Hello,

We hire out inspection equipment to mine rescue teams and tunnelling contractors. We want to add an autonomous quadcopter with a lidar dome on top and a stabilised colour and thermal camera below. It works where there is no satellite signal, and several fly together and share what they see. We need 100 a year.

Hire units get knocked about and are packed by people in a hurry. A crew must be able to change a damaged rotor with its motor on site, by hand, and must not be able to fit one that turns the wrong way. Packs are changed by hand too. Packed without tools, no piece may be longer than 500 mm.

Ready to fly it must weigh under 4 kg and measure no more than 1.1 m across the rotor tips. We want 15 minutes of hover from one pack, and full thrust of at least 1.8 times its weight for the gusts at tunnel mouths. It must survive a landing on one side only (110 N upward) and one with drift (50 N sideways). The camera must clear 30 mm stones on landing, whichever way it points, and must aim from level to straight down and 120° to either side. Rain and rock dust are normal, so IP54.

It must take two things that we already stock:

- Battery: 22.2 V, 6 Ah, 850 g, 86 x 135 x 34 mm, with an XT60 socket in one end and a loop handle standing 25 mm out of the other.
- Lidar: 265 g, 12 V, 7 W, 65 mm square and 60 mm high including its 60 mm dome, with four M3 threads on 36 x 48 mm. No more than 10° of its circle may be hidden.

Regards,
Hire fleet manager

**Design reasoning**

**1. Hover time sets the mass**

The pack holds 22.2 V x 6 Ah = 133 Wh, so 15 minutes allows 530 W. With aluminium plates and PA12 shells I reckon on 3.7 kg, or 9.1 N per rotor. A 400 mm propeller sweeps 0.126 m², and its ideal power is √(9.1³ / (2 x 1.225 x 0.126)) = 49 W. With a rotor efficiency of 0.6, a drive efficiency of 0.75 and 45 W of electronics, hover takes 4 x 49 / 0.45 + 45 = about 480 W. At the full 4 kg the same sum gives about 540 W and just under 15 minutes, so hover time is the tighter limit.

A 340 mm propeller would pack smaller, but ideal power rises with 400/340. That gives about 560 W and 14 minutes, and it loses. With motors on a 650 mm diagonal the tips span 1,050 mm, and neighbouring discs stay 60 mm apart.

**2. Arms that unplug**

Folding arms pack well, but a broken one stays wired to the frame. Here each arm plugs in:

- A ferrule on the tube slides 34.5 mm into a socket, and a three-pole connector mates inside.
- A fluted collar, M26 x 1, closes in four turns by hand. An O-ring drags on it against shaking loose, which a vibration test must still prove.
- A 3 mm dowel lies 4 mm to one side of the axis for anticlockwise rotors and to the other side for clockwise ones. A wrong arm stops 7 mm short, before thread or pins engage. Clockwise ferrules are orange.

The arm is 18 x 1.5 mm carbon tube. Full thrust of 18 N acts 206 mm from the ferrule's mouth: 3.7 N m / 296 mm³ = 12.5 MPa. The tube's stiffness matters more than its strength. I estimate the first two airframe modes at about 79 and 102 Hz, both above the 71 Hz of hover.

**3. Lidar above, pack and camera below**

A pack on top would hide the lidar or lift it on a tower. I put the pack under the frame, where it slides in from the rear onto a fixed XT60 plug. Its centre lies 5.5 mm behind the body's centre, and the camera's yaw axis 19 mm ahead: 0.85 x 5.5 = 4.7 kg mm against about 0.3 x 19 = 5.7 kg mm, so they nearly balance.

The dome starts 61 mm above the arm axes, and the blades top out at about 45 mm. One 10 mm antenna stands 80 mm from the dome's axis and hides 7°.

**4. A frame of two plates**

Two 1.5 mm plates of 7075-T6 stand 29 mm apart, joined by the four arm sockets with 32 M3 screws. The waist stays open for wiring until its panels slide in. The shells carry no flight load but the pack's push on its door, so they can be 1.4 mm PA12.

**5. Rotor motors**

A bought stator and magnet can sit on our own base and bell, so the mount, bearings and propeller seat suit this arm.

- Torque: the propeller takes 0.35 N m at full thrust. Wound with 13 turns for 320 rpm/V, a motor gives 0.0298 N m/A, so the 12 A limit yields 0.36 N m. Hover needs 0.35 x 9.1/18 = 0.18 N m, against 0.2 rated. At section 1's rotor efficiency, full thrust takes 138 / 0.6 / 624 = 0.37 N m, so the torque must be measured.
- Speed: 5,960 rpm needs 5,960/320 = 18.6 V plus losses. A nearly empty pack gives less thrust.
- Thrust path: the bell lifts a head on the 4 mm shaft. A clip under the lower of two 684 bearings passes the load to a lip in the base, so no press fit carries it.
- Supply: 4 x 12 A plus the electronics is about 52 A, within the 60 A that an XT60 takes for short peaks.

**6. Landing gear**

Carbon legs, 12 x 1 mm, splay 10° to the skids. A one-sided landing puts 110 N x 36 mm = 4.0 N m on a bracket, and drift 50 N x 206.5 mm = 10.3 N m, so drift decides. Each leg then takes 25 N over 183 mm below its bracket: 4.6 N m / 88 mm³ = 52 MPa, where carbon tube bears several hundred. The leg's weakest section is the 7.2 mm root of the locking groove in its aluminium plug: 12.4 mm below the top of its 20 mm bore, 4.6 N m x 12.4/20 / 37 mm³ = 77 MPa. Even tripled at the groove's sharp corner, that is under the 276 MPa yield of 6061-T6. The bracket's wings see more, 5.2 N m / 33.6 mm³ = about 155 MPa, but are of 7075-T6, which yields at about 500. The brackets' wings are screwed through the lower plate into the arm sockets, so thin sheet doesn't carry the moment.

**7. Camera gimbal**

Three equal direct-drive motors give yaw, roll and pitch. The loom runs through their hollow shafts. Each gives 0.03 N m rated. A 0.2 kg pod hung 5 mm off centre would need 0.2 x 9.81 x 5 = 10 mN m, and a brass weight trims the balance. Pins in notched drums stop yaw at 155° and the other axes at 95°, also without power.

The gimbal stands on four rubber balls. Its plate lies above the ring that carries them, so torn rubber doesn't drop it.

**8. Heat and water**

Three fans draw air through meshed inlets in front and rear and over the computer's fins. At an estimated 2.3 l/s, 34 W warms the air by 34 / (1.2 x 1,005 x 0.0023) = 12 K. The speed controllers lie on the lower plate, which cools them. Sponge gaskets, 1.5 mm thick, are squeezed to 1 mm when hard stops meet. Non-setting sealant fills the waist's joints, and also the camera pod's, whose 1.5 mm walls are too thin to seat a sponge gasket. Soft silicone plugs the loom's entry to the pod.

The rotor motors are open to spray and dust, so their stators are potted in epoxy and their bearings have rubber seals.

**How the main families are made, at 100 a year**

- Shells, panels, drums and pod: sintered PA12. No moulds, and bosses, ducts and recesses come in one piece.
- Frame, motor and damper plates: laser-cut 7075-T6, kept flat.
- Battery tray and gimbal arms: 5052-H32, cut and bent.
- Sockets, ferrules, collars and motor bases: 7075-T6, turned so that fits and threads share an axis, then milled or drilled.
- Leg brackets, saddles and yokes: milled 7075-T6.
- Computer heat sink: 6063-T6 with skived fins, 0.5 mm thick at 2 mm pitch.
- Bought: carbon tubes and propellers, bearings, stators, gimbal motors, sensors, computers, radios and connectors.

**Cables**

- Three phase leads run inside each arm. Slack turns let their bullet plugs out through the 8 mm bore of a hollow dowel under the motor.
- The leads of both shells are long enough to plug with the shell held 70 mm off.
- Lidar, computer, radio, fans and gimbal each have a fuse.

**Assembly**

1. Screw sockets, leg brackets, battery dock and tray to the lower plate.
2. Add speed controllers and power board.
3. Load the upper plate with computer, radio, stereo camera and flight controller, and close the frame.
4. Plug the wiring through the open waist, slide in the panels, and fit the lidar.
5. Plug in and screw on belly and canopy.
6. Push in and lock the landing gear, then build the gimbal link by link with its loom, and seal the loom's entry before the pod's lid goes on.
7. Plug in the arms and fit the propellers before the pack, so that no motor has power while hands are at its blades. Pack and door then go in with the arming switch off.

**Service**

The pack comes out by its handle, behind a door with two captive thumb screws. An arm comes off by its collar. A propeller alone needs a hex key. Take the pack out before either job.

**Check against the brief**

- Under 4 kg: to be weighed. Aluminium plates and PA12 shells bring it near 3.7 kg.
- 15 minutes of hover: to be tested. At 3.7 kg the sum in section 1 gives 480 W and 16 to 17 minutes to an empty pack, with no reserve. With 340 mm propellers it would be about 560 W and 14 minutes, which would miss. The 400 mm ones hover at 5,960/60 x √(9.1/18) = 71 Hz, below both airframe modes. The modes, and the heat of the motors at 0.35 N m, must still be checked.
- Thrust 1.8 times weight: 4 x 18 / 36.3 = 2.0; to be tested, and lower on a nearly empty pack. A ratio of 1.8 takes 17.7 V plus losses; the lowest charge that gives it must be worked out. Motors of 0.30 N m, enough for 340 mm propellers, would give only 2.0 x 340/400 = 1.7 with these.
- 1.1 m across tips: met, 1,050 mm.
- Packed length 500 mm: met. An arm with its propeller in line is 449 mm, and the body with antenna stands 377 mm high.
- Rotor with its motor changed by hand, wrong one refused: met for the whole arm. A propeller changed alone is refused too: its screws are 12 mm apart on anticlockwise rotors and 14 mm on clockwise ones, so each hole of a wrong one is 1 mm off, against 0.1 mm of play. That costs a second bell and specially drilled hubs.
- Pack changed by hand: met, with two thumb screws and the handle.
- Landing loads: to be tested. Legs, plugs and brackets hold by the sums above; the PA12 tees and the bonds await a drop test.
- 30 mm stones: met, about 38 mm with the pod rolled and pitched to its worst corner.
- Camera aim: met with the frame level, 90° down and 150° to either side. Nose up, straight down needs more, so the pitch notch must be widened. Legs, skids and the two lower antennas enter the picture to the sides; whether that will do is a question for the fleet manager.
- Lidar view: met for level rays, 7° hidden. Whether lower ones meet the blades must be checked from its data sheet.
- IP54: to be tested on the body, missed outside it until the motors have passed tests. Varnish and bearing shields alone wouldn't keep the open rotor motors safe, so they have potted stators and rubber-sealed bearings, and the camera pod is closed with sealant. The gimbal motors are as bought, with no seals specified; sealed ones must be found. Rotor and gimbal motors need dust, spray and heat tests, with the pitch axis swinging, as the loom twists beside its silicone plug.
- Pack and lidar interfaces: met in size. The tray is 87 mm wide and 34 mm high under its squeezed pads, and the lidar's seat has holes on 36 x 48 mm. Still to be asked: where the XT60 sits in the pack's end, how wide and thick the handle is, and whether the pack gives 52 A.
- Flight without satellite signal, several together: to be tested. Lidar, stereo camera and a mesh radio are aboard for it.
- Firedamp: open. Nothing aboard is explosion-protected, so the rescue teams must tell us whether it will meet gas.

Two more things stay open. The rotors pass through the first airframe mode when thrust rises and come close to the second at full thrust, 99 Hz, so they need good balance, stiffer arms that lift both modes clear of that, and a vibration test. The gimbal has no brakes, so the pod swings freely when off and needs a clip or padding against knocks in transport.

**Longer blades, potted motors and a hub for each hand**

The model that follows has the 400 mm propellers and a bell for each hand. Potting, sealant and silicone aren't drawn. The tests, changes and answers called for above hold up its release.

design.py (build123d, millimetres) builds the pieces and their assembly, and ends with product, the parts list, where each made piece names the folder of its shop programs. Part 1 of 4:

FILE: design.py
"""Swarm quadcopter with lidar dome, stereo camera and a three-axis camera gimbal."""

import functools
import math

from build123d import *


# ---- Layout. The body's pieces have their origin in the middle of the waist band.
WAIST_Z = 230  # arm axes above the ground
MOTOR_R = 325  # half the motor diagonal
ARM_ANGLES = (45, 135, 225, 315)
HANDS = (1, -1, 1, -1)  # of the rotors; 1 turns anticlockwise seen from above
PROP_ANGLES = (90, 90, 80, 90)
ROTOR_RPM = 5960  # at full thrust; the speed controllers are set to it
QUARTERS = (0, 90, 180, 270)
M2_CLEAR, M25_CLEAR, M3_CLEAR, M2_SINK, M25_SINK = 2.4, 2.9, 3.4, 4.5, 5.6
TAPPING_PILOT = 1.7  # for 2.2 mm thread-forming screws
INSERT_D, INSERT_L = 4, 4  # M3 heat-set insert
BOND = 0.1  # glue line
RUBBER_PRESS = 0.4  # by so much rubber plugs, bushes and foam rings are tight

BODY_HALF, CORNER_R, CORNER_FILLET, EDGE_FILLET = 87, 101, 4, 3
SHELL_WALL, RIM_W, RIM_H = 1.4, 2.2, 2
BAND_HALF = 17
ROOF = ((0, 60.5), (30, 60), (60, 57.5), (87, 52.5), (106, 44.5))  # radius, height
BELLY_Z, BELLY_FLAT_R, BELLY_T = -64, 55, 1.5
BELLY = ((BELLY_FLAT_R, BELLY_Z), (87, -60.5), (106, -53))
SHELL_SCREW_Z, SHELL_NOTCH_W, SHELL_NOTCH_DEPTH, SHELL_WASHER = 20, 5, 3, (4.6, 2.6, 0.5)
SHELL_BOSS_W, SHELL_BOSS_H, SHELL_STOP = 20, 7.5, (2.4, 3)
SHELL_HOLE_LIFT = 0.15  # takes up the screws' play, so that they keep the shell on its stops
GASKET_W, GASKET_T, GASKET_GAP = 3, 1.5, 1  # soft EPDM sponge (ASTM D1056 2A1), squeezed until hard stops meet
GASKET_TAB = (6, 13)  # depth and width: it carries the seal round behind each screw's notch
WEEP, WEEP_AT = (5, 0.8), (0, 40)  # drains the belly
RING_SEAL_T, RING_SEAL_GAP = 3, 2.05  # foam rings round the lidar and the legs
DOOR_HALF, DOOR_TOP, DOOR_SILL = 44.5, -19.2, -54  # battery door in the far face
DOOR_T, DOOR_LAP, DOOR_SCREW_X, DOOR_SCREW_Z = 2, 2.2, 50.5, (DOOR_TOP + DOOR_SILL) / 2
DOOR_FRAME_DEPTH, DOOR_RIB, DOOR_PLAY, DOOR_STOP, DOOR_PAD, DOOR_PAD_X = 7, 1.2, 0.25, (7, 12), (14, 20, 4), 34
DOOR_WEDGES, DOOR_WEDGE_PITCH, DOOR_WEDGE, DOOR_LEAD_IN = 3, 20, (3, 5, 10), 0.4  # wedge: width, and the depths at which its flat and its ramp end
DOOR_BOSS, DOOR_BOSS_FLOOR, DOOR_WASHER = (8, 5), 1.2, (5, 3, 0.5)  # a washer in each boss keeps the thumb screw captive
LINTEL_DEPTH = 11
TETHER_D, TETHER_Z, TETHER_EYE, TETHER_KNOT = 1, -49.5, (54, 77.5), (-10, 85)  # its ends in the shell and in the door
DOOR_Y = BODY_HALF + GASKET_GAP

# ---- Antennas, on SMA bulkhead jacks (1/4-36 thread, 6.5 mm hole)
SMA_D, SMA_PITCH, SMA_HOLE, SMA_AF, SMA_WALL = 6.35, 0.706, 6.5, 8, 3
ANTENNA_D = 10
LINK_ANTENNA_AT, LINK_ANTENNA_L = (21, 77, 55.5), 91
MESH_ANTENNA_AT, MESH_ANTENNA_L = (80.5, 31, -62.5), 113

PLATE_T, PLATE_INSET, GAP_HALF = 1.5, 0.5, 14.5
DECK_Z = GAP_HALF + PLATE_T
SOCKET_R, SOCKET_L, SOCKET_W, SOCKET_FILLET = 94, 22, 30, 1.5
SOCKET_SCREW_Z, SOCKET_SCREW_T, SOCKET_THREAD = (-6, -17.5), 11.5, 6
SCALLOP_D, SCALLOP_R, SCALLOP_L = 13, 15.3, 8  # they lighten the block round the receptacle
EAR_W, EAR_T, EAR_TOP = 10, 4, 23
NOSE_L, SOCKET_BORE, SOCKET_DEPTH = 22, 22, 35
LOCK_D, LOCK_PITCH, LOCK_TURNS, LOCK_RELIEF_D, LOCK_RELIEF_W = 26, 1, 4, 24.4, 2
DRAG_Z, DRAG_ROOT_D = 11, 24.8  # groove of the O-ring that keeps the collar from shaking loose
KEY_D, KEY_HOLE, KEY_L, KEY_Z = 3, 2.98, 6, -7
KEY_OFFSET = 4  # to one side for each hand of propeller: an arm of the other hand stops short of thread and plug
KEY_SLOT_W, KEY_SLOT_END = KEY_D + 0.05, KEY_Z + KEY_D / 2 + 0.3
PLUG_D, PLUG_PIN_R, PLUG_PIN_D, PLUG_PIN_L = 15, 3.5, 2.4, 5  # the key enters before the pins
PLUG_RIB = (2.5, 9, 3)  # width, reach from the axis, length: its slot sets the angle and depth of each half
RIB_SLOT_W = PLUG_RIB[0] + BOND
LEAD_SLOT_AT, LEAD_SLOT, BATTERY_LEAD_Y = (0, -74), (24, 11), -71.5  # it passes an XT60 plug
COUPLERS, COUPLER_ENDS, BELLY_SOCKET_AT = ((-24, -69), (-35, -69)), (-11, 9), (30, -69, -20)  # where the belly's leads plug in
BELLY_AIR_AT, BELLY_AIR = (0, 72), (56, 12)  # fresh air for the battery
DECK_SLOT_AT, DECK_SLOT = (0, -57), (44, 18)
POWER_SLOT_AT, POWER_SLOT, LINER_WALL, LINER_LIP = (43.5, 9), (24, 7), 0.5, 0.8
DECK_HOLES = ((0, 0, 46, 46), (0, 0, 68, 28), (0, 0, 28, 68), (70, 0, 14, 26), (0, 69.5, 70, 11))  # place and size; the last lets air into the canopy

# ---- Waist band
COVER_INSET, COVER_END, COVER_SEAM_Z = 0.3, 49.5, 6
PANEL_FACE, PANEL_T, PANEL_HALF, PANEL_PLAY = 85, 2, 49.3, 0.2
PANEL_BOSS_AT, PANEL_BOSS_D = (80.5, 44.5), 7.2
RECESS, RECESS_FLOOR, RECESS_WALL = (78, 24), 77, 1.5
VENT_SLOT, VENT_PITCH, LOUVRE = (72, 5.5), 7.5, (4, 1.5)
FILTER_T = 0.5  # water-repellent mesh
FANS, FAN, FAN_T, FAN_HOLES, FAN_BOSS_D, FAN_PITCH = 3, 25, 10, 20, 4.8, 25.1
PLENUM, FAN_RIB = (73, 23, 2.5), 1.5  # between the fans and the outlet's mesh
DUCT_W, DUCT_WALL, DUCT_STEP, DUCT_END, DUCT_FLOOR = 75.5, 1.2, 22, 33, -4  # from the panel's face; it makes the fans draw through the fins
BAFFLE_Y, BAFFLE_L = 62.6, 82  # turns the far inlet's air up to the lidar
STEREO, STEREO_BASE, STEREO_HOLES = (17, 80, 25), 58, 45
STEREO_WINDOW_D, COLOUR_WINDOW_D, WINDOW_T, WINDOW_SINK = 12, 10, 1, 1.5
STEREO_BACK = PANEL_FACE - PANEL_T - 0.3 - STEREO[0]
ANGLE_LEG, ANGLE_T, ANGLE_L, ANGLE_SCREW_AT = 20, 3, 56, (53, 21)
SWITCH_AT, SWITCH_D = (-BODY_HALF, 18, 39), 8

# ---- Arms
ARM_D, ARM_WALL, ARM_END, ARM_INSET, DRAIN_D = 18, 1.5, 362, 4, 2  # carbon tube; its wall keeps the first two modes above hover speed
ARM_START = SOCKET_R - ARM_INSET
FERRULE_D, FERRULE_END, FLANGE_D, FLANGE_T = 21.95, -12.5, 24.6, 3
TUBE_PIN_Z, TUBE_PIN_R, TUBE_PIN_L = 5, 10.7, 4  # clocks the tube in the ferrule
SEAL_Z, SEAL_ID, SEAL_CORD, SEAL_GROOVE_W = 14, 20.5, 1, 1.3
COLLAR_D, COLLAR_L, COLLAR_START, COLLAR_SKIRT_D, COLLAR_LIP_D = 31, 22, 7.5, 26.4, 18.4
FLUTES, FLUTE_D, FLUTE_DEPTH = 20, 5, 0.7
YOKE_X, YOKE_W, YOKE_T, YOKE_RISE = (-38, 33), 35, 7, 1  # along the arm from the rotor axis
YOKE_TOP, YOKE_GAP, SADDLE_TOP = 3, 0.15, 10.5  # the screws close the gap, which is all that the tube is squeezed
YOKE_SCREW_Y, YOKE_THREAD = 13, 7.5
CAP_W, CAP_T, CAP_SPIGOT, CAP_RIM = 23, 1.2, 6, (3, 0.6)
MOTOR_PLATE_W, MOTOR_PLATE_T, MOTOR_PLATE_END = 36, 2, 4.5
MOTOR_Z = SADDLE_TOP + MOTOR_PLATE_T
LEAD_R, LEAD_HOLE, LEAD_BUSH_BORE = 13, 6.4, 5.2  # phase leads, inboard of the rotor axis
LEAD_SLEEVE_D, LEAD_SLEEVE_BORE, LEAD_SLEEVE_Z = 10, 8, 5.5  # it sets the motor upright on the tube and passes the bullet plugs
BULLET, BULLET_X, SLACK_TURNS, SLACK_R, SLACK_PITCH = (3.6, 20), 283, 4, 5.5, 40  # 2 mm bullet plugs, and the slack that lets them out

# ---- Rotor motors
MOTOR_D, MOTOR_H, MOTOR_PCD = 44, 27, 25
BASE_D, BASE_FOOT_D, BASE_FOOT_H, BASE_H, CLIP_ROOM_D = 43, 35, 2, 4.5, 18
STEM_D, STEM_SHOULDER_D, STEM_TOP, STEM_LIP_D = 12, 14, 20, 7.6
BEARING, BEARING_Z, BEARING_SEAT_D = (4, 9, 4), (3, 15), 8.99  # 684: bore, outside, width; the seat is N7
BALL_D, BALL_PCD, RACE_PLAY = 1.6, 6.5, 0.01
STATOR_D, STATOR_Z, STATOR_H, COIL_END, SLOTS = 37, 7, 10, 2, 12
TOOTH_W, AIR_GAP = 3.2, 0.4
CAN_Z, CAN_TOP, CAN_BORE, MAGNETS, MAGNET_T = 5, 18.5, 41.8, 14, 1.2
MAGNET_SEAT_D = STATOR_D + 2 * (AIR_GAP + MAGNET_T)  # the can's wall is thicker behind the magnets, where it carries their flux
BELL_SPIGOT, BELL_RIM_TOP, BELL_CONE, BELL_CROWN, BELL_BOSS_D = 1.5, 19.5, (19.3, 23.5), 25, 20
BELL_ROOM_D, BELL_ROOF = 39.8, 21.5
VENTS, VENT_R, VENT_W, VENT_ARC, VENT_FLOOR = 8, 20.2, 2, 28, 20
SHAFT_D, SHAFT_PRESS, SHAFT_HEAD, SHAFT_END = 4, 4.02, (6, 1), 1
SHAFT_JOURNAL = 3.99  # slides in both 684 bearings: the rotor drops in without a press, and the wave washer can preload them
CLIP_GROOVE_D, CLIP_T, CLIP_GROOVE_W = 3.2, 0.6, 0.65
SHAFT_SPACER_D, SHAFT_HEAD_ROOM = 5.6, SHAFT_HEAD[0] + 0.5
WAVE_WASHER, WAVE_FITTED, WAVE_FREE = (9.8, 7.8, 0.1), 0.5, 0.8  # outside, bore, strip; it takes up the rotor's end float
SPACER_FLANGE_T, SPACER_SPIGOT = 0.6, (WAVE_WASHER[1] - 0.3, 0.4)  # the shaft spacer seats and centres the wave washer, and stops the bell before it is flat
PROP_HOLES = {1: 12, -1: 14}  # propeller seat: 4 mm pilot, and two M3 spaced differently for each hand, so that the wrong propeller won't go on
PROP_FORM, PROP_SCALE = (18, 3.5), 400 / 340  # hub and blades are drawn for 340 mm and scaled up
PROP_HUB_T = PROP_FORM[1] * PROP_SCALE
# Blade sections before scaling: radius, chord, angle, thickness, leading edge ahead of the hub and above its seat
BLADE = ((4, 15, 0, 3, 7.5, 1.4), (18, 16, 6, 3.1, 8, 2.6), (32, 26, 19, 3.1, 10, 3.7), (46, 36, 22, 3, 11.5, 4.1), (62, 35, 18, 2.8, 12, 4.1), (80, 32, 14.5, 2.6, 11.7, 4.1),
         (100, 28, 11.5, 2.3, 10.7, 4), (120, 23.5, 9.5, 2, 9.2, 3.9), (140, 18, 8, 1.7, 6.8, 3.7), (156, 12.5, 7, 1.3, 3.8, 3.4), (170, 4.5, 6.5, 0.7, -0.8, 3))

# ---- Landing gear
LEG_D, LEG_WALL, LEG_SPLAY, LEG_Y = 12, 1, 10, 46  # carbon tube
SKID_X, SKID_L, SKID_CAP, SKID_DIMPLE = 108.5, 240, 5, (3.5, 1)
TEE_D, TEE_L, TEE_H, TEE_SEAM = 15, 36, 27, 20
SKID_Z = TEE_D / 2
LEG_RUN = (WAIST_Z - DECK_Z - SKID_Z) / math.cos(math.radians(LEG_SPLAY))  # skid axis to lower plate
LEG_TOP_X = SKID_X - LEG_RUN * math.sin(math.radians(LEG_SPLAY))
BRACKET_W, BRACKET_T, BRACKET_H, BRACKET_FLOOR = 16, 4, 24, 4
BRACKET_LUG, BRACKET_BEVEL, BRACKET_FILLET, BRACKET_RELIEF = (8, 31), 7, 5.5, (6.5, 1.9)  # lug: width, inner end
WING_REACH, WING_STEP, WING_T, WING_FINGER = 22, 6.8, 4, (9, 75)  # inward from the legs, under the arm sockets; finger: width, end
BRACKET_BORE, BRACKET_MOUTH, LOCK_HOLE_L = LEG_D + 0.1, LEG_D + 1, 12
LEG_PLUG_HEAD, LEG_PLUG_SPIGOT, LEG_PLUG_BORE, LEG_GROOVE_DEPTH = 14, 16, 7, 2.4
LEG_GROOVE_Z = -14  # root of the groove that the set screw enters, from the lower plate
LEG_SEAL_D, KEY_WAY_D, KEY_PLUG, KEY_PLUG_AT = 17, 4, (6, 1.5, 5), 44  # blanking plug: head, its height, shank; from the set screw's tip
LEG_FOOT = 7  # skid axis to the leg's lower end
LEG_L = round(LEG_RUN - BRACKET_FLOOR - LEG_PLUG_HEAD - LEG_FOOT - 0.2, 1)

# ---- Supply
BATTERY, BATTERY_FRONT = (86, 135, 34), -62
HANDLE, HANDLE_BAR = (46, 25, 8), 4.5  # the pack's loop handle stands out of the door's opening
TRAY_T, TRAY_R, TRAY_HALF, TRAY_FLOOR = 1, 1, 43.5, -53.5  # inside faces
TRAY_FLANGE, TRAY_FLANGE_L, TRAY_NUT_AT = 56, 72, (51, 30)
TRAY_WINDOWS = ((23, -21), (23, 24), (23, 54))  # each side of the floor's middle
TRAY_WINDOW, TRAY_SIDE_WINDOW = (28, 24), (62, 18)
CLINCH_HOLE = 4.2
BATTERY_PAD, BATTERY_PAD_AT = (6, 26, 4), (37, 30)  # foam under the lower plate, squeezed to 3.5: it only stops the rattle
DOCK_FLOAT = 0.4  # the plug is bonded while it is mated with a battery
DOCK, DOCK_SCREW_X, DOCK_SLOT, XT60, XT60_Z = (30, 13, 27), 11, 13, (15.6, 8.2), -35
BOARD, BOARD_T, BOARD_CORNER, BOARD_HOLES, BOARD_POST = 68, 1.6, 3, 59, 6
BOARD_Z = -DECK_Z + BOARD_POST
# Connectors of the power board: edge (degrees), place along it, kind
CONNECTORS = {"battery": (270, 0, "XT60"), **{f"motor {k + 1}": (a, -17, "XT30") for k, a in enumerate(QUARTERS)}, "lidar": (0, 3, "XH"), "radio": (0, 15, "XH"), "computer": (90, 3, "XH"), "fan": (90, 15, "XH"), "controller": (180, 6, "PH"), "gimbal": (270, 18, "XH")}
# Mated socket and plug: width, height, rear and front from the board's middle
CONNECTOR_SIZES = {"XT60": (15.6, 8.2, 18, 44), "XT30": (10.2, 5.2, 23.5, 45), "XH": (7.5, 6.1, 23.6, 37), "PH": (14, 4.8, 27.6, 37)}
# Their pins: distance from the board's middle, span, hole
CONNECTOR_PINS = {"XT60": (20, 7.2, 2.7), "XT30": (25.5, 5, 1.9), "XH": (26, 2.5, 1), "PH": (29, 10, 0.75)}
ESC, ESC_AT, ESC_PAD_T = (16, 30, 6), (54, 9), 0.5

DOME_D, DOME_TOP, LIDAR_BASE, LIDAR_H, LIDAR_NECK_H, LIDAR_HOLES = 60, 88, 65, 27.8, 5.2, (36, 48)
SEAT, SEAT_T, SEAT_POSTS, SEAT_POST_H = (64, 92), 2, (52, 82), 10
LIDAR_Z = DECK_Z + SEAT_POST_H + SEAT_T
LIDAR_SEAL_GAP, LIDAR_SEAL_RIM = 2.2, (2, 1.4)  # a square foam ring, bonded under the roof, is squeezed between the lidar's neck and a rim of this width and depth
LIDAR_SOCKET, LIDAR_NUT, LIDAR_ELBOW, LIDAR_CORD = (12, 7), (15, 2, 14), (13, 25.5, 24), 6  # M12 to IEC 61076-2-101; nut: from, to; elbow: place, length
FC, FC_HOLES, FC_DAMPERS, FC_DAMPER = (40, 40, 12), 30.5, 54, (8.5, 7, 4.5)  # damper: ball, height, neck
FC_Z = GAP_HALF - FC_DAMPER[1]
COMPUTER, COMPUTER_X, COMPUTER_HOLES = (42, 72, 13), -58, (34, 64)
SINK_T, SINK_HOLES, FINS, FIN_T, FIN_PITCH, FIN_L, FIN_H = 3, (35, 40), 36, 0.5, 2, 20, 18
COMPUTER_PAD, COMPUTER_PAD_GAP = (28, 50, 0.75), 0.5  # soft gap filler, squeezed until the computer stands on its posts
ACCELERATOR, ACCELERATOR_SCREW_Y = (22, 42, 2.5), -18
RADIO, RADIO_X, RADIO_HOLES = (24, 52, 11), 70, 40
RECEIVER, RECEIVER_AT = (30, 12, 5), (-7, 55)
COMPASS, COMPASS_AT = (20, 20, 7), (52, 52, 50)  # under the roof, far from the battery's current

# ---- Gimbal. Its links have their origin on the roll axis under the body's middle.
GIMBAL_Z, YAW_Y, PITCH_Y = -139, -19, -30  # the yaw axis passes through the centre of all that it carries
HANGER_PITCH, HANGER_POST, HANGER_RING, HANGER_RECESS = 50, 22, (84, 56), (90, 3)
GIMBAL_DAMPER_R, GIMBAL_DAMPER = 35, (12, 10, 6.5)
HANGER_Z = TRAY_FLOOR - HANGER_POST
GM_D, GM_H, GM_BASE_H, GM_BORE, GM_PCD = 24, 13, 4.5, 5, 16  # gimbal motor, four M2 at each end
YAW_TOP = HANGER_Z + GIMBAL_DAMPER[1]
LINK_T, LINK_W, LINK_R, LINK_SLOT, LINK_HOLE, YAW_KNEE = 5, 18, 7, 4, 6.4, 22  # bent aluminium; the loom is laced into the open slot
LINK_BRIDGE = 6  # ties the slot's sides together between two bends
DRUM_D, DRUM_H, DRUM_NOTCH = 28, 12.2, 3.5  # a drum covers each motor, and a pin of the next link runs in the notch of its rim
STOP_R, STOP_PIN, STOP_HOLE, STOP_PROUD, STOP_EAR = 13.3, (2, 8), 1.98, 3.5, 6
YAW_STOP, TILT_STOP = 155, 95  # degrees each way; the controller keeps 5 inside them
ROLL_FACE_Y = 15  # the roll motor's output face
LOOM_HOLE, LOOM_Z, POST_HOLE = 7, -58.5, 7
PAYLOAD_AT, PAYLOAD_SOCKET, PAYLOAD_PLUG, PAYLOAD_PLUG_Z = (50, 0), (6, 12, 8), (4.6, 10.6, 10), -70  # the gimbal's plug in the belly
LOOM_RECESS_D, LOOM_RECESS_TOP = 36, -57.5  # room for the loom's slack turn

# ---- Camera pod, about its own middle
POD, POD_X, POD_WALL, POD_FILLET, BEZEL_T, POD_BOSS = (64, 58, 50), 7, 1.5, 3, 4, 3
PITCH_FACE_X = POD_X - POD[0] / 2 - POD_BOSS
ZOOM_AT, ZOOM_WINDOW_D = (-16.5, -9), 26
THERMAL_AT, THERMAL_RING_D, THERMAL_WINDOW_D, THERMAL_RING_H = (12.5, -9), 30, 25, 4
RANGER_AT, RANGER_BOSS_D, RANGER_BOSS_H, RANGER_WINDOW_D = (8, 15), 16, 3, 11
BEZEL_SCREWS = ((28, -21), (28, 3), (21, 21), (-28, -21))
POD_SINK, POD_SINK_PROUD, POD_SINK_RIBS, POD_SINK_PITCH, POD_SINK_GROOVE = (27, 18, 16), (0.5, 2.5, 1.5), 6, 4, (2, 1.5, 11)
POD_SINK_WINDOW, BEZEL_SCREW_GRIP, BEZEL_BOSS_L = (20, 9), 1.5, 7
POD_CAP_AT, POD_CAP = (4, -13), (24, 4)
POD_RIDGE_AT, POD_RIDGE = (-19, -6), (20, 7, 2)
POD_FOOT_AT, POD_FOOT = (2, -14), (22, 5)
LID, LID_Y, LID_OPENING, LID_SCREW_X = (52, 18, 1.5), 10, (38, 13), 22.5
POCKET_Y, POCKET_TOP, POCKET_DEPTH, POCKET_FILLET = -18, 11, 3.5, 9
SIDE_COVER_T, SIDE_BOSS_L, SIDE_BLOCK, SIDE_BLOCK_AT, SIDE_SCREWS, POD_ACCESS_D = 1.2, 5.4, (16, 19, 3.5), (20, -8), ((-12, -19), (24, 6)), 20.5
CAMERA_BACK, CAMERA_HOLES, ZOOM_CORE, THERMAL_CORE, RANGER_CORE = 22, 9, (20, 20), (21, 21), (16, 12)
POD_BOARD, POD_BOARD_AT = (21, 12, 6), (-16, 12)
POD_PLATE, POD_PLATE_X, POD_FINS, POD_FIN_T, POD_CROSS_CUT = (51, 44, 2), -3, 12, 1.5, 5  # the finned back that carries and cools cores and controller
POD_LEDGES = ((-29, 0, 3.4, 40), (24, 11.5, 6, 17))  # place and size
TRIM_WEIGHT = (20, 5)  # balances the pitch motor about the roll axis

UP = (Align.CENTER, Align.CENTER, Align.MIN)
DOWN = (Align.CENTER, Align.CENTER, Align.MAX)


# ---------------------------------------------------------------- helpers
def grid(dx, dy, x=0, y=0):
    """The corners of a rectangular hole pattern."""
    return [(x + i * dx / 2, y + j * dy / 2) for i, j in ((1, 1), (-1, 1), (-1, -1), (1, -1))]


def turned(point, angle):
    c, s = math.cos(math.radians(angle)), math.sin(math.radians(angle))
    return (point[0] * c - point[1] * s, point[0] * s + point[1] * c, *point[2:])


def ring_of(radius, count, start=0):
    return [turned((radius, 0), start + 360 * k / count) for k in range(count)]


def facing(origin, way, x=None):
    """A place whose z points along way."""
    return Location(Plane(origin, x_dir=x, z_dir=way))


def octagon(inset=0):
    """The body's plan: four wide faces and four corner faces."""
    with BuildSketch() as plan:
        Rectangle(2 * (BODY_HALF - inset), 2 * (BODY_HALF - inset))
        Rectangle(2 * (CORNER_R - inset), 2 * (CORNER_R - inset), rotation=45, mode=Mode.INTERSECT)
        fillet(plan.vertices(), max(CORNER_FILLET - inset, 1))
    return plan.sketch


def half_section(*points):
    """A closed outline of radius and height, ready to revolve about z."""
    with BuildSketch(Plane.XZ) as section:
        with BuildLine():
            Polyline(*points, close=True)
        make_face()
    return section.sketch


def u_shape(width, top, centre=0):
    """A U about the arm's axis, in the plane across the arm."""
    with BuildSketch() as u:
        with BuildLine():
            Polyline((-width / 2, centre), (-width / 2, top), (width / 2, top), (width / 2, centre))
            ThreePointArc((width / 2, centre), (0, centre - width / 2), (-width / 2, centre))
        make_face()
    return u.sketch


ACROSS = facing((0, 0, 0), (1, 0, 0), (0, 1, 0))  # z outward, y up
SOCKET_SCREWS = [turned((SOCKET_R + z, s * SOCKET_SCREW_T), a) for a in ARM_ANGLES for z in SOCKET_SCREW_Z for s in (1, -1)]
PANEL_BOSSES = [turned((PANEL_BOSS_AT[0], s * PANEL_BOSS_AT[1]), a) for a in QUARTERS for s in (1, -1)]
BRACKET_SCREWS = [p for p in SOCKET_SCREWS if WING_STEP < LEG_TOP_X - abs(p[0]) < WING_REACH]
LOWER_SOCKET_SCREWS = [p for p in SOCKET_SCREWS if p not in BRACKET_SCREWS]
TRAY_NUTS = grid(2 * TRAY_NUT_AT[0], 2 * TRAY_NUT_AT[1])
DOCK_Y = BATTERY_FRONT - DOCK[1] / 2
DOCK_SCREWS = [(s * DOCK_SCREW_X, BATTERY_FRONT - 3) for s in (1, -1)]
HANGER_POSTS = grid(HANGER_PITCH, HANGER_PITCH, 0, YAW_Y)
GIMBAL_DAMPERS = ring_of(GIMBAL_DAMPER_R, 4)
GM_SCREWS = ring_of(GM_PCD / 2, 4, 45)
MOTOR_SCREWS = ring_of(MOTOR_PCD / 2, 4, 45)
YOKE_SCREWS = [(x, s * YOKE_SCREW_Y) for x in YOKE_X for s in (1, -1)]
FAN_PLACES = [((k - (FANS - 1) / 2) * FAN_PITCH, 0) for k in range(FANS)]
FAN_SCREWS = [(x + s * FAN_HOLES / 2, s * FAN_HOLES / 2) for x, _ in FAN_PLACES for s in (1, -1)]
POWER_SLOTS = [Rot(0, 0, a) * Pos(POWER_SLOT_AT) * Rot(0, 0, 90) for a in QUARTERS[:2]]
SWITCH = facing(SWITCH_AT, (-1, 0, 0), (0, 1, 0))
GEAR_TOP = Pos(LEG_TOP_X, 0, -DECK_Z) * Rot(0, -LEG_SPLAY, 0)  # z up along the legs, from the lower plate
FLANK = LEG_GROOVE_DEPTH / 2
# The set screws' tips, with z toward their heads
LEG_LOCKS = [facing((0, s * (LEG_Y - LEG_D / 2 + FLANK), LEG_GROOVE_Z + FLANK), (0, -s, -1), (1, 0, 0)) for s in (1, -1)]
LEG_SLEEVES = [Rot(0, 0, a) * GEAR_TOP * Pos(0, s * LEG_Y, -BRACKET_H - RING_SEAL_GAP) for a in (0, 180) for s in (1, -1)]
KEY_WAYS = [Rot(0, 0, a) * GEAR_TOP * lock * Pos(0, 0, KEY_PLUG_AT) for a in (0, 180) for lock in LEG_LOCKS]
DOOR_FACE = Plane((0, BODY_HALF, DOOR_SCREW_Z), x_dir=(1, 0, 0), z_dir=(0, -1, 0))
DOOR_SCREWS = [(s * DOOR_SCREW_X, 0) for s in (1, -1)]
MESH_ANTENNAS = [turned(MESH_ANTENNA_AT, a) for a in (0, 180)]


# ---------------------------------------------------------------- shells and waist band
def shell_form(side, inset=0):
    """The outside of the upper (1) or lower (-1) shell; with an inset, the room in it."""
    crown = [(r, z - side * inset * 1.05) for r, z in (ROOF if side > 0 else BELLY)]
    with BuildPart() as form:
        with BuildSketch(Plane.XZ):
            with BuildLine():
                Spline(*crown, tangents=((1, 0), (1, -0.5 * side)))
                Polyline(crown[-1], (crown[-1][0], 0), (0, 0), (0, crown[0][1]), *crown[:side < 0])
            make_face()
        revolve(axis=Axis.Z)
        extrude(Plane.XY.offset(side * (BAND_HALF - inset)) * octagon(inset), amount=side * 60, mode=Mode.INTERSECT)
        eaves = [e for e in form.edges() if e.bounding_box().size.Z < 15 and abs(e.center().Z) > 2 * BAND_HALF and max(abs(e.position_at(0.5).X), abs(e.position_at(0.5).Y)) > BELLY_FLAT_R + 10]
        fillet(eaves, EDGE_FILLET - inset)
    return form.part


def shell_blank(side):
    """A hollow shell with its rim and four corner bosses, which press the gasket behind the notches, land on two stops each, and screw to the sockets' ears."""
    with BuildPart() as shell:
        add(shell_form(side))
        add(shell_form(side, SHELL_WALL), mode=Mode.SUBTRACT)
        with BuildSketch(Plane.XY.offset(side * BAND_HALF)):
            add(octagon(SHELL_WALL / 2))
            add(octagon(RIM_W), mode=Mode.SUBTRACT)
        extrude(amount=side * RIM_H)
        wall, top = CORNER_R - SHELL_WALL / 2, BAND_HALF + SHELL_BOSS_H
        boss = half_section(*[(r, side * z) for r, z in ((SOCKET_R, top), (SOCKET_R, BAND_HALF + 0.5), (SOCKET_R + 0.5, BAND_HALF), (wall, BAND_HALF), (wall, top))])
        for a in ARM_ANGLES:
            extrude(Rot(0, 0, a) * boss, amount=SHELL_BOSS_W / 2, both=True)
        with BuildSketch(Plane.XY.offset(side * BAND_HALF)):
            with PolarLocations(SOCKET_R + 2, 4, ARM_ANGLES[0]):
                with GridLocations(0, SHELL_BOSS_W - SHELL_STOP[1], 1, 2):
                    Rectangle(*SHELL_STOP)
        extrude(amount=-side * GASKET_GAP)
        faces = [Plane(Rot(0, 0, a) * Pos(CORNER_R, 0, side * SHELL_SCREW_Z) * ACROSS) for a in ARM_ANGLES]
        with BuildSketch(*faces):
            with Locations((0, -side * SHELL_NOTCH_W / 2)):
                SlotCenterToCenter(SHELL_NOTCH_W, SHELL_NOTCH_W, rotation=90)
        extrude(amount=-SHELL_NOTCH_DEPTH, mode=Mode.SUBTRACT)
        with Locations(*[face.location * Pos(0, side * SHELL_HOLE_LIFT) for face in faces]):
            Hole(M25_CLEAR / 2, CORNER_R - SOCKET_R + 1)
    return shell.part


def antenna_seat(cut):
    """The flat boss of an antenna jack, or its hole and hexagon pocket; the outer face is z = 0."""
    with BuildPart() as seat:
        if cut:
            Cylinder(SMA_HOLE / 2, 2 * SMA_WALL)
            with BuildSketch(Plane.XY.offset(-SMA_WALL)):
                RegularPolygon(SMA_AF / 2 + 0.15, 6, major_radius=False)
            extrude(amount=-4)
        else:
            Cylinder(ANTENNA_D / 2 + 1, SMA_WALL + 2, align=DOWN)
    return seat.part


def make_upper_shell():
    seal_z = LIDAR_Z + LIDAR_H + LIDAR_SEAL_GAP
    rim_z = seal_z - LIDAR_SEAL_RIM[1]
    with BuildPart() as shell:
        add(shell_blank(1))
        with Locations((0, 0, rim_z)):  # the land that carries the lidar's ring seal, and the rim that backs it
            Cylinder(DOME_D / 2 + LIDAR_SEAL_GAP + LIDAR_SEAL_RIM[0], ROOF[1][1] - rim_z - 0.8, align=UP)
        with Locations((0, 0, seal_z)):
            Cylinder(DOME_D / 2 + LIDAR_SEAL_GAP, 2, align=DOWN, mode=Mode.SUBTRACT)
        Cylinder(DOME_D / 2 + 0.3, DOME_TOP, align=UP, mode=Mode.SUBTRACT)
        with Locations(LINK_ANTENNA_AT):
            add(antenna_seat(False))
            add(antenna_seat(True), mode=Mode.SUBTRACT)
        add(compass_seat())
        with Locations(SWITCH):
            Hole(SWITCH_D / 2 + 0.15, 2 * SHELL_WALL)
    return shell.part


def compass_seat():
    """A level rim under the roof.."""
    with BuildPart() as seat:
        with BuildSketch(Plane.XY.offset(COMPASS_AT[2])):
            with Locations(COMPASS_AT[:2]):
                RectangleRounded(*COMPASS[:2], 2)
                RectangleRounded(COMPASS[0] - 5, COMPASS[1] - 5, 1, mode=Mode.SUBTRACT)
        extrude(amount=ROOF[0][1] - COMPASS_AT[2])
        add(shell_form(1, SHELL_WALL / 2), mode=Mode.INTERSECT)
    return seat.part


def door_opening(grow=0):
    with BuildSketch() as opening:
        RectangleRounded(2 * (DOOR_HALF + grow), DOOR_TOP - DOOR_SILL + 2 * grow, 2 + grow)
    return opening.sketch


def belly_bosses():
    """Sleeves that carry the legs' seals, the seats of the plugs in the ways for the hex key, and the wall of the gimbal's recess.."""
    with BuildPart() as bosses:
        with Locations(*LEG_SLEEVES):
            Cylinder(LEG_SEAL_D / 2, 30, align=DOWN)
        with Locations(*[p * Pos(0, 0, -KEY_PLUG[2]) for p in KEY_WAYS]):
            Cylinder(KEY_PLUG[0] / 2 + 0.3 + SHELL_WALL, 20, align=UP)
        with Locations((0, YAW_Y, BELLY_Z)):
            Cylinder(HANGER_RECESS[0] / 2 + SHELL_WALL, HANGER_RECESS[1] + BELLY_T, align=UP)
        add(shell_form(-1, SHELL_WALL / 2), mode=Mode.INTERSECT)
    return bosses.part


def make_lower_shell():
    with BuildPart() as shell:
        add(shell_blank(-1))
        with Locations(*[facing(p, (0, 0, -1), (0, 1, 0)) for p in MESH_ANTENNAS]):
            add(antenna_seat(False))
            add(antenna_seat(True), mode=Mode.SUBTRACT)
        add(belly_bosses())
        with Locations(*LEG_SLEEVES):
            Cylinder(LEG_D / 2 + 0.3, 40, align=DOWN, mode=Mode.SUBTRACT)
        with Locations(*KEY_WAYS):
            Cylinder(KEY_WAY_D / 2, 2 * KEY_PLUG[2] + 2, mode=Mode.SUBTRACT)
            Cylinder(KEY_PLUG[0] / 2 + 0.3, 15, align=UP, mode=Mode.SUBTRACT)
        belly = Plane.XY.offset(BELLY_Z)
        for wall, mode in ((SHELL_WALL, Mode.ADD), (0, Mode.SUBTRACT)):  # room for the loom's slack, and the payload socket's seat
            with BuildSketch(belly):
                with Locations((0, YAW_Y)):
                    Circle(LOOM_RECESS_D / 2 + wall)
            extrude(amount=LOOM_RECESS_TOP - BELLY_Z + wall, mode=mode)
            with BuildSketch(belly):
                with Locations(PAYLOAD_AT):
                    Rectangle(*[v + 2 * (wall + BOND) for v in PAYLOAD_SOCKET[:2]])
            extrude(amount=PAYLOAD_SOCKET[2] / 2, mode=mode)
        with Locations((0, YAW_Y, BELLY_Z)):
            Cylinder(HANGER_RECESS[0] / 2, HANGER_RECESS[1], align=UP, mode=Mode.SUBTRACT)
        with BuildSketch(belly):
            with Locations(*HANGER_POSTS):
                Circle(POST_HOLE / 2)
            with Locations(WEEP_AT):
                SlotOverall(*WEEP)
        extrude(amount=HANGER_RECESS[1] + BELLY_T, mode=Mode.SUBTRACT)
        with BuildSketch(Plane.YZ.offset(TETHER_EYE[0])):  # the eye for the door's cord
            with Locations((TETHER_EYE[1] - 2, TETHER_Z)):
                Rectangle(BODY_HALF - SHELL_WALL / 2 - TETHER_EYE[1] + 2, 4, align=(Align.MIN, Align.CENTER))
            with Locations((TETHER_EYE[1], TETHER_Z)):
                Circle(TETHER_D, mode=Mode.SUBTRACT)
        extrude(amount=-3)
        with BuildSketch(Plane.XY.offset(DOOR_TOP)):  # a deep lintel from corner boss to corner boss
            add(octagon(SHELL_WALL / 2))
            with Locations((0, BODY_HALF)):
                Rectangle(2 * BODY_HALF, 2 * LINTEL_DEPTH, mode=Mode.INTERSECT)
        extrude(amount=DOOR_LAP)
        with BuildSketch(DOOR_FACE):  # a flat land for the door's gasket
            add(door_opening(DOOR_LAP))
        extrude(amount=DOOR_FRAME_DEPTH)
        door = [facing((s * DOOR_SCREW_X, BODY_HALF, DOOR_SCREW_Z), (0, 1, 0)) for s in (1, -1)]
        with Locations(*[p * Pos(0, 0, -SHELL_WALL / 2) for p in door]):
            Cylinder(INSERT_D, 7, align=DOWN)
        with Locations(*door):
            Hole(INSERT_D / 2, INSERT_L + 2.5)
        with BuildSketch(DOOR_FACE):
            add(door_opening())
        extrude(amount=DOOR_FRAME_DEPTH, mode=Mode.SUBTRACT)
    return shell.part


def make_battery_door():
    """Its inner face is z = 0. Wedges on a deep spigot prop the lintel against the shell's gasket, ribs carry the pads that press the battery home, two stops set the gasket's squeeze,
    and a blister takes the pack's handle.."""
    high, rear = DOOR_TOP - DOOR_SILL, BATTERY_FRONT + BATTERY[1] - DOOR_Y
    room = (HANDLE[0] + 2, HANDLE[2] + 2, rear + HANDLE[1] + 1)
    with BuildPart() as door:
        with BuildSketch():
            RectangleRounded(2 * DOOR_SCREW_X + 9, high + 2 * DOOR_LAP, 2)
        extrude(amount=DOOR_T)
        chamfer(door.edges().group_by(Axis.Z)[-1], 0.8)
        with BuildSketch():
            RectangleRounded(room[0] + 2 * SHELL_WALL, room[1] + 2 * SHELL_WALL, 1 + SHELL_WALL)
        extrude(amount=room[2] + SHELL_WALL)
        fillet(door.edges().group_by(Axis.Z)[-1], 1.5)
        with BuildSketch():
            RectangleRounded(*room[:2], 1)
        extrude(amount=room[2], mode=Mode.SUBTRACT)
        with BuildSketch():
            add(door_opening(-DOOR_PLAY))
            add(door_opening(-DOOR_PLAY - DOOR_RIB), mode=Mode.SUBTRACT)
            with GridLocations(0, DOOR_PAD[1] - DOOR_RIB, 1, 2):
                Rectangle(2 * DOOR_HALF - DOOR_RIB, DOOR_RIB)
            with GridLocations(2 * DOOR_PAD_X, 0, 2, 1):
                with GridLocations((DOOR_PAD[0] - DOOR_RIB) / 2, 0, 3, 1):
                    Rectangle(DOOR_RIB, DOOR_PAD[1])
        extrude(amount=rear + DOOR_PAD[2] - 1)
        chamfer(door.faces().sort_by(Axis.Z)[0].outer_wire().edges(), DOOR_LEAD_IN)
        with BuildSketch(*[Plane.YZ.offset((k - (DOOR_WEDGES - 1) / 2) * DOOR_WEDGE_PITCH) for k in range(DOOR_WEDGES)]):
            Polygon((high / 2 - DOOR_PLAY, -GASKET_T), (high / 2 - DOOR_PLAY, -DOOR_WEDGE[2]), (high / 2, -DOOR_WEDGE[1]), (high / 2, -GASKET_T), align=None)
            mirror(about=Plane.YZ)
        extrude(amount=DOOR_WEDGE[0] / 2, both=True)
        with BuildSketch():
            with Locations(*DOOR_SCREWS):
                RectangleRounded(*DOOR_STOP, 1)
        extrude(amount=-GASKET_GAP)
        with Locations(*DOOR_SCREWS):
            Cylinder(DOOR_BOSS[0] / 2, DOOR_BOSS[1], align=UP)
        with Locations(*[facing((*p, -GASKET_GAP), (0, 0, -1)) for p in DOOR_SCREWS]):
            CounterBoreHole(M3_CLEAR / 2, DOOR_WASHER[0] / 2 + 0.2, GASKET_GAP + DOOR_BOSS[1] - DOOR_BOSS_FLOOR)
        with Locations(facing((-TETHER_KNOT[0], -DOOR_PAD[1] / 2, TETHER_KNOT[1] - DOOR_Y), (0, -1, 0))):
            Hole(TETHER_D, 2 * DOOR_RIB)
    return door.part


def make_door_pad():
    with BuildPart() as pad:
        with BuildSketch():
            RectangleRounded(*DOOR_PAD[:2], 2)
        extrude(amount=DOOR_PAD[2])
    return pad.part


def make_door_gasket():
    with BuildPart() as gasket:
        with BuildSketch():
            add(door_opening(DOOR_LAP))
            add(door_opening(-DOOR_PLAY / 2), mode=Mode.SUBTRACT)
        extrude(amount=GASKET_T)
    return gasket.part


def make_battery_pad():
    with BuildPart() as pad:
        with BuildSketch():
            SlotOverall(BATTERY_PAD[1], BATTERY_PAD[0], rotation=90)
        extrude(amount=BATTERY_PAD[2])
    return pad.part


def make_lidar_seal():
    outside = DOME_D + 2 * LIDAR_SEAL_GAP
    return sleeve(outside, outside - 2 * RING_SEAL_T, RING_SEAL_T)


def make_leg_seal():
    return sleeve(LEG_SEAL_D, LEG_D - RUBBER_PRESS, RING_SEAL_T)


def make_shell_gasket():
    with BuildPart() as gasket:
        with BuildSketch():
            add(octagon(PLATE_INSET))
            add(octagon(PLATE_INSET + GASKET_W), mode=Mode.SUBTRACT)
            with PolarLocations(CORNER_R - PLATE_INSET - GASKET_TAB[0] / 2, 4, ARM_ANGLES[0]):
                RectangleRounded(*GASKET_TAB, 1)
        extrude(amount=GASKET_T)
    return gasket.part


def make_corner_cover():
    """The black corner of the band, round a socket's neck; x is outward from the socket's face."""
    with BuildPart() as cover:
        with BuildSketch(Plane.XY.offset(-GAP_HALF + BOND)) as plan:
            with Locations(Pos(-SOCKET_R, 0) * Rot(0, 0, 45)):
                add(octagon(COVER_INSET))
            with Locations(Pos(COVER_END * math.sqrt(2) - SOCKET_R, 0) * Rot(0, 0, -45)):
                Rectangle(50, 50, align=(Align.MIN, Align.MIN), mode=Mode.INTERSECT)
            with Locations((BOND, 0)):
                Rectangle(20, 80, align=(Align.MIN, Align.CENTER), mode=Mode.INTERSECT)
        extrude(amount=2 * (GAP_HALF - BOND))
        with BuildSketch(Plane.XY.offset(COVER_SEAM_Z)):
            with Locations(Pos(-SOCKET_R, 0) * Rot(0, 0, 45)):
                add(octagon(0))
                add(octagon(COVER_INSET + 0.6), mode=Mode.SUBTRACT)
        extrude(amount=0.4, both=True, mode=Mode.SUBTRACT)
        with BuildSketch(Plane.YZ):
            with GridLocations(SOCKET_W + 7, 0, 2, 1):
                RectangleRounded(7, 2 * GAP_HALF - 4, 1.5)
        extrude(amount=4, mode=Mode.SUBTRACT)
        with Locations(ACROSS):
            Cylinder(LOCK_D / 2 + 1.5 * BOND, 20, mode=Mode.SUBTRACT)
    return cover.part


def panel_blank():
    """A waist panel with its outer face on z = 0 and y up. It slides in between the plates when the wiring is done, and hangs on two screws."""
    top, high = Plane.XZ.offset(-GAP_HALF), 2 * GAP_HALF - PANEL_PLAY
    spots = [(s * PANEL_BOSS_AT[1], PANEL_BOSS_AT[0] - PANEL_FACE) for s in (1, -1)]
    with BuildPart() as panel:
        with BuildSketch(top):
            Rectangle(2 * PANEL_HALF, PANEL_T, align=(Align.CENTER, Align.MAX))
            with Locations(*spots):
                Circle(PANEL_BOSS_D / 2)
        extrude(amount=high)
        with BuildSketch(top):
            with Locations(*spots):
                Circle(INSERT_D / 2)
        extrude(amount=INSERT_L + 2, mode=Mode.SUBTRACT)
    return panel.part


def make_vent_panel():
    """The long recess of the band: a louvred air inlet."""
    depth = PANEL_FACE - RECESS_FLOOR
    with BuildPart() as panel:
        add(panel_blank())
        with BuildSketch():
            RectangleRounded(RECESS[0] + 2 * RECESS_WALL, RECESS[1] + 2 * RECESS_WALL, 2 + RECESS_WALL)
        extrude(amount=-depth - RECESS_WALL)
        with BuildSketch():
            RectangleRounded(*RECESS, 2)
        extrude(amount=-depth, mode=Mode.SUBTRACT)
        with BuildSketch(Plane.XY.offset(-depth)):
            with GridLocations(0, VENT_PITCH, 1, 2):
                Rectangle(VENT_SLOT[0] + 2, LOUVRE[1])
        extrude(amount=LOUVRE[0])
        with BuildSketch(Plane.XY.offset(-depth)):
            with GridLocations(0, VENT_PITCH, 1, 3):
                SlotOverall(*VENT_SLOT)
        extrude(amount=-RECESS_WALL, mode=Mode.SUBTRACT)
    return panel.part


def make_vent_filter():
    with BuildPart() as mesh:
        with BuildSketch():
            RectangleRounded(RECESS[0], RECESS[1] + 2 * RECESS_WALL, 3)
        extrude(amount=FILTER_T)
    return mesh.part


def duct_section(inset):
    """The duct behind the fans, seen from its side: full height to the step, then only as high as the fins."""
    top, low, floor = GAP_HALF - PANEL_PLAY, PANEL_PLAY - GAP_HALF, DUCT_FLOOR + inset
    with BuildSketch(Plane.ZY) as section:
        Polygon((-PANEL_T, top), (-DUCT_END, top), (-DUCT_END, floor), (inset - DUCT_STEP, floor), (inset - DUCT_STEP, low), (-PANEL_T, low), align=None)
    return section.sketch


def make_fan_panel():
    """The air's outlet, with the seats of the fans and their duct, which the two plates close above and below.."""
    inside = Plane.XY.offset(-PANEL_T)
    with BuildPart() as panel:
        add(panel_blank())
        extrude(duct_section(0), amount=DUCT_W / 2 + DUCT_WALL, both=True)
        extrude(duct_section(DUCT_WALL), amount=DUCT_W / 2, both=True, mode=Mode.SUBTRACT)
        with BuildSketch(inside):
            Rectangle(DUCT_W, 2 * (GAP_HALF - PANEL_PLAY))
            RectangleRounded(*PLENUM[:2], 1, mode=Mode.SUBTRACT)
        extrude(amount=-PLENUM[2])
        with BuildSketch():
            with GridLocations(0, VENT_PITCH, 1, 3):
                SlotOverall(*VENT_SLOT)
        extrude(amount=-PANEL_T, mode=Mode.SUBTRACT)
        with BuildSketch():
            with GridLocations(0, VENT_PITCH, 1, 2):
                Rectangle(VENT_SLOT[0] + 2, LOUVRE[1])
        extrude(amount=FAN_RIB)
        with Locations(*[(*p, FAN_RIB) for p in FAN_SCREWS]):
            Cylinder(FAN_BOSS_D / 2, FAN_RIB + PANEL_T + PLENUM[2], align=DOWN)
            Hole(TAPPING_PILOT / 2, FAN_RIB + PANEL_T + PLENUM[2])
        with Locations(*[(x, y, -DUCT_STEP) for x, y in FAN_SCREWS if y < 0]):  # ways for the driver
            Cylinder(FAN_BOSS_D / 2 + 0.1, DUCT_WALL, align=UP, mode=Mode.SUBTRACT)
    return panel.part


def make_fan_filter():
    with BuildPart() as mesh:
        with BuildSketch():
            RectangleRounded(PLENUM[0] - 2 * BOND, PLENUM[1] - 2 * BOND, 1)
            with Locations(*FAN_SCREWS):
                Circle(FAN_BOSS_D / 2 + BOND, mode=Mode.SUBTRACT)
        extrude(amount=FILTER_T)
    return mesh.part


def make_air_baffle():
    """It stands on z = 0 between two sockets, with a tongue in the lower plate's slot.."""
    edge = BELLY_AIR_AT[1] - BELLY_AIR[1] / 2 - BAFFLE_Y + BOND
    with BuildPart() as baffle:
        Box(BAFFLE_L, DUCT_WALL, 2 * GAP_HALF - PANEL_PLAY, align=(Align.CENTER, Align.MIN, Align.MIN))
        Box(BAFFLE_L, edge + DUCT_WALL, DUCT_WALL, align=(Align.CENTER, Align.MIN, Align.MIN))
        with Locations((0, edge, 0)):
            Box(BELLY_AIR[0] - BELLY_AIR[1], DUCT_WALL, PLATE_T, align=(Align.CENTER, Align.MIN, Align.MAX))
    return baffle.part


STEREO_WINDOWS = [(-STEREO_BASE / 2, STEREO_WINDOW_D), (0, COLOUR_WINDOW_D), (STEREO_BASE / 2, STEREO_WINDOW_D)]


def make_camera_panel():
    with BuildPart() as panel:
        add(panel_blank())
        for x, d in STEREO_WINDOWS:
            with Locations((x, 0)):
                CounterBoreHole(d / 2 - 1, d / 2 + BOND, WINDOW_T + BOND)
    return panel.part

# ---------------------------------------------------------------- centre frame
def plate_blank():
    """What both main plates share: socket screws and slots for the sockets' ears."""
    with BuildSketch() as plate:
        add(octagon(PLATE_INSET))
        with Locations(*SOCKET_SCREWS):
            Circle(M3_CLEAR / 2, mode=Mode.SUBTRACT)
        with PolarLocations(SOCKET_R - EAR_T / 2, 4, ARM_ANGLES[0]):
            RectangleRounded(EAR_T + 0.6, EAR_W + 0.6, 0.5, mode=Mode.SUBTRACT)
    return plate.sketch


def make_lower_plate():
    with BuildPart() as plate:
        with BuildSketch():
            add(plate_blank())
            with Locations(*TRAY_NUTS):
                Circle(M3_CLEAR / 2, mode=Mode.SUBTRACT)
            with Locations(*DOCK_SCREWS):
                Circle(M2_CLEAR / 2 + 0.1, mode=Mode.SUBTRACT)
            with Locations(*grid(BOARD_HOLES, BOARD_HOLES)):
                Circle(CLINCH_HOLE / 2, mode=Mode.SUBTRACT)
            with Locations(*COUPLERS):
                Circle(SMA_HOLE / 2, mode=Mode.SUBTRACT)
            with Locations(BELLY_SOCKET_AT[:2]):
                Rectangle(PAYLOAD_SOCKET[1] + 2 * BOND, PAYLOAD_SOCKET[0] + 2 * BOND, mode=Mode.SUBTRACT)
            with Locations(LEAD_SLOT_AT):
                SlotOverall(*LEAD_SLOT, mode=Mode.SUBTRACT)
            with Locations(BELLY_AIR_AT):
                SlotOverall(*BELLY_AIR, mode=Mode.SUBTRACT)
            with PolarLocations(26, 4):
                RectangleRounded(28, 22, 6, mode=Mode.SUBTRACT)
        extrude(amount=PLATE_T)
    return plate.part


def make_upper_plate():
    with BuildPart() as plate:
        with BuildSketch():
            add(plate_blank())
            with Locations(*grid(FC_DAMPERS, FC_DAMPERS)):
                Circle(FC_DAMPER[2] / 2, mode=Mode.SUBTRACT)
            with Locations(*PANEL_BOSSES, *grid(*SEAT_POSTS), *grid(*SINK_HOLES, COMPUTER_X), *RADIO_SCREWS, *ANGLE_SCREWS):
                Circle(M3_CLEAR / 2, mode=Mode.SUBTRACT)
            with Locations(DECK_SLOT_AT):
                SlotOverall(*DECK_SLOT, mode=Mode.SUBTRACT)
            with Locations(*POWER_SLOTS):
                SlotOverall(*POWER_SLOT, mode=Mode.SUBTRACT)
            for x, y, *size in DECK_HOLES:
                with Locations((x, y)):
                    RectangleRounded(*size, 5, mode=Mode.SUBTRACT)
            with Locations((COMPUTER_X, 0)):
                RectangleRounded(FIN_L + 1, FINS * FIN_PITCH - 0.5, 0.5, mode=Mode.SUBTRACT)
        extrude(amount=PLATE_T)
    return plate.part


def rib_slot():
    """Takes the rib of a connector half; it runs from z = 0 into the piece, below the axis."""
    with BuildPart() as slot:
        Box(RIB_SLOT_W, FERRULE_D / 2 + 1, PLUG_RIB[2], align=(Align.CENTER, Align.MAX, Align.MIN))
    return slot.part


def arm_socket(hand):
    """z runs outward from the block's face, y is up. Two ears pass through the plates and take the shells' screws."""
    relief = NOSE_L - LOCK_TURNS * LOCK_PITCH - 0.5
    with BuildPart() as socket:
        with BuildSketch():
            RectangleRounded(SOCKET_W, 2 * GAP_HALF, SOCKET_FILLET)
        extrude(amount=-SOCKET_L)
        with BuildSketch() as ears:
            RectangleRounded(SOCKET_W, 2 * GAP_HALF, SOCKET_FILLET)
            RectangleRounded(EAR_W, 2 * EAR_TOP, 2)
        extrude(amount=-EAR_T)
        revolve(half_section((0, 0), (LOCK_D / 2, 0), (LOCK_D / 2, relief - LOCK_RELIEF_W), (LOCK_RELIEF_D / 2, relief - LOCK_RELIEF_W), (LOCK_RELIEF_D / 2, relief), (LOCK_D / 2, relief), (LOCK_D / 2, NOSE_L - 0.7), (LOCK_D / 2 - 0.7, NOSE_L), (0, NOSE_L)), Axis.Z)
        with Locations((0, 0, DRAG_Z - SEAL_GROOVE_W / 2)):
            add(sleeve(LOCK_D, DRAG_ROOT_D, SEAL_GROOVE_W), mode=Mode.SUBTRACT)
        with BuildSketch(Plane.XY.offset(-SOCKET_L)):
            with PolarLocations(SCALLOP_R, 4):
                Circle(SCALLOP_D / 2)
        extrude(amount=SCALLOP_L, mode=Mode.SUBTRACT)
        floor = NOSE_L - SOCKET_DEPTH
        revolve(half_section((0, NOSE_L), (SOCKET_BORE / 2 + 0.5, NOSE_L), (SOCKET_BORE / 2, NOSE_L - 1.2), (SOCKET_BORE / 2, floor), (PLUG_D / 2 + BOND / 2, floor), (PLUG_D / 2 + BOND / 2, -SOCKET_L), (0, -SOCKET_L)), Axis.Z, mode=Mode.SUBTRACT)
        with Locations(*[facing((t * SOCKET_SCREW_T, s * GAP_HALF, z), (0, s, 0)) for z in SOCKET_SCREW_Z for s in (1, -1) for t in (1, -1)]):
            add(tapped(3, SOCKET_THREAD), mode=Mode.SUBTRACT)
        with Locations(*[(0, s * SHELL_SCREW_Z, 0) for s in (1, -1)]):
            Hole(2.5 / 2, EAR_T)
        with Locations(facing((hand * KEY_OFFSET, GAP_HALF, KEY_Z), (0, 1, 0))):
            Hole(KEY_HOLE / 2, KEY_L + 1)
        with Locations((0, 0, -SOCKET_L)):
            add(rib_slot(), mode=Mode.SUBTRACT)
    return socket.part


def make_arm_socket_ccw():
    return arm_socket(1)


def make_arm_socket_cw():
    return arm_socket(-1)


PITCHES = {2: 0.4, 2.5: 0.45, 3: 0.5}


def tapped(d, depth):
    """A blind tapped hole down from z = 0, with its pilot two and a half pitches deeper."""
    r, end = (d - PITCHES[d]) / 2, depth + 2.5 * PITCHES[d]
    with BuildPart() as hole:
        revolve(half_section((0, 0), (d / 2, 0), (d / 2, -depth), (r, -depth), (r, -end), (0, -end - 0.6 * r)), Axis.Z)
    return hole.part


# ---------------------------------------------------------------- arms
def ferrule(hand):
    """Pinned and bonded on the arm's root."""
    r, top, groove = FERRULE_D / 2, NOSE_L + FLANGE_T, SEAL_GROOVE_W / 2
    with BuildPart() as root:
        revolve(half_section((PLUG_D / 2 + BOND / 2, FERRULE_END), (r - 0.6, FERRULE_END), (r, FERRULE_END + 0.6), (r, SEAL_Z - groove), (SEAL_ID / 2, SEAL_Z - groove), (SEAL_ID / 2, SEAL_Z + groove), (r, SEAL_Z + groove), (r, NOSE_L), (FLANGE_D / 2, NOSE_L), (FLANGE_D / 2, top), (ARM_D / 2 + BOND + 0.4, top), (ARM_D / 2 + BOND, top - 0.4), (ARM_D / 2 + BOND, -ARM_INSET), (PLUG_D / 2 + BOND / 2, -ARM_INSET)), Axis.Z)
        with Locations((hand * KEY_OFFSET, 0, KEY_SLOT_END)):
            Box(KEY_SLOT_W, r, KEY_SLOT_END - FERRULE_END, align=(Align.CENTER, Align.MIN, Align.MAX), mode=Mode.SUBTRACT)
        with Locations((0, 0, FERRULE_END)):
            add(rib_slot(), mode=Mode.SUBTRACT)
        with Locations(facing((0, -r, TUBE_PIN_Z), (0, -1, 0))):
            Hole(KEY_HOLE / 2, TUBE_PIN_L)
    return root.part


def make_ferrule_ccw():
    return ferrule(1)


def make_ferrule_cw():
    return ferrule(-1)


def make_collar():
    """The fluted nut that draws the ferrule's flange against the socket; z = 0 is the socket's face."""
    r, end, lip = COLLAR_D / 2, COLLAR_START + COLLAR_L, NOSE_L + FLANGE_T
    thread = NOSE_L - LOCK_TURNS * LOCK_PITCH
    with BuildPart() as collar:
        revolve(half_section((COLLAR_SKIRT_D / 2, COLLAR_START + 1), (COLLAR_SKIRT_D / 2 + 0.4, COLLAR_START), (r - 0.8, COLLAR_START), (r, COLLAR_START + 0.8), (r, end - 0.8), (r - 0.8, end), (COLLAR_LIP_D / 2 + 0.8, end), (COLLAR_LIP_D / 2, end - 0.8), (COLLAR_LIP_D / 2, lip), (COLLAR_SKIRT_D / 2, lip), (COLLAR_SKIRT_D / 2, lip - LOCK_RELIEF_W), (LOCK_D / 2, lip - LOCK_RELIEF_W), (LOCK_D / 2, thread), (COLLAR_SKIRT_D / 2, thread)), Axis.Z)
        with PolarLocations(r + FLUTE_D / 2 - FLUTE_DEPTH, FLUTES):
            Cylinder(FLUTE_D / 2, end, align=UP, mode=Mode.SUBTRACT)
    return collar.part


def tube(d, wall, length):
    with BuildPart() as cut:
        with BuildSketch():
            Circle(d / 2)
            Circle(d / 2 - wall, mode=Mode.SUBTRACT)
        extrude(amount=length)
    return cut.part


def make_arm_tube():
    """The holes for the ferrule's pin and the lead sleeve lie in one plane, which makes the rotor's axis upright."""
    lead_z = MOTOR_R - LEAD_R - ARM_START
    with BuildPart() as arm:
        add(tube(ARM_D, ARM_WALL, ARM_END - ARM_START))
        for side, z, d in ((1, lead_z, LEAD_SLEEVE_D), (-1, lead_z, DRAIN_D), (-1, ARM_INSET + TUBE_PIN_Z, KEY_D)):
            with Locations(facing((0, side * ARM_D / 2, z), (0, side, 0))):
                Hole(d / 2, ARM_D / 2)
    return arm.part
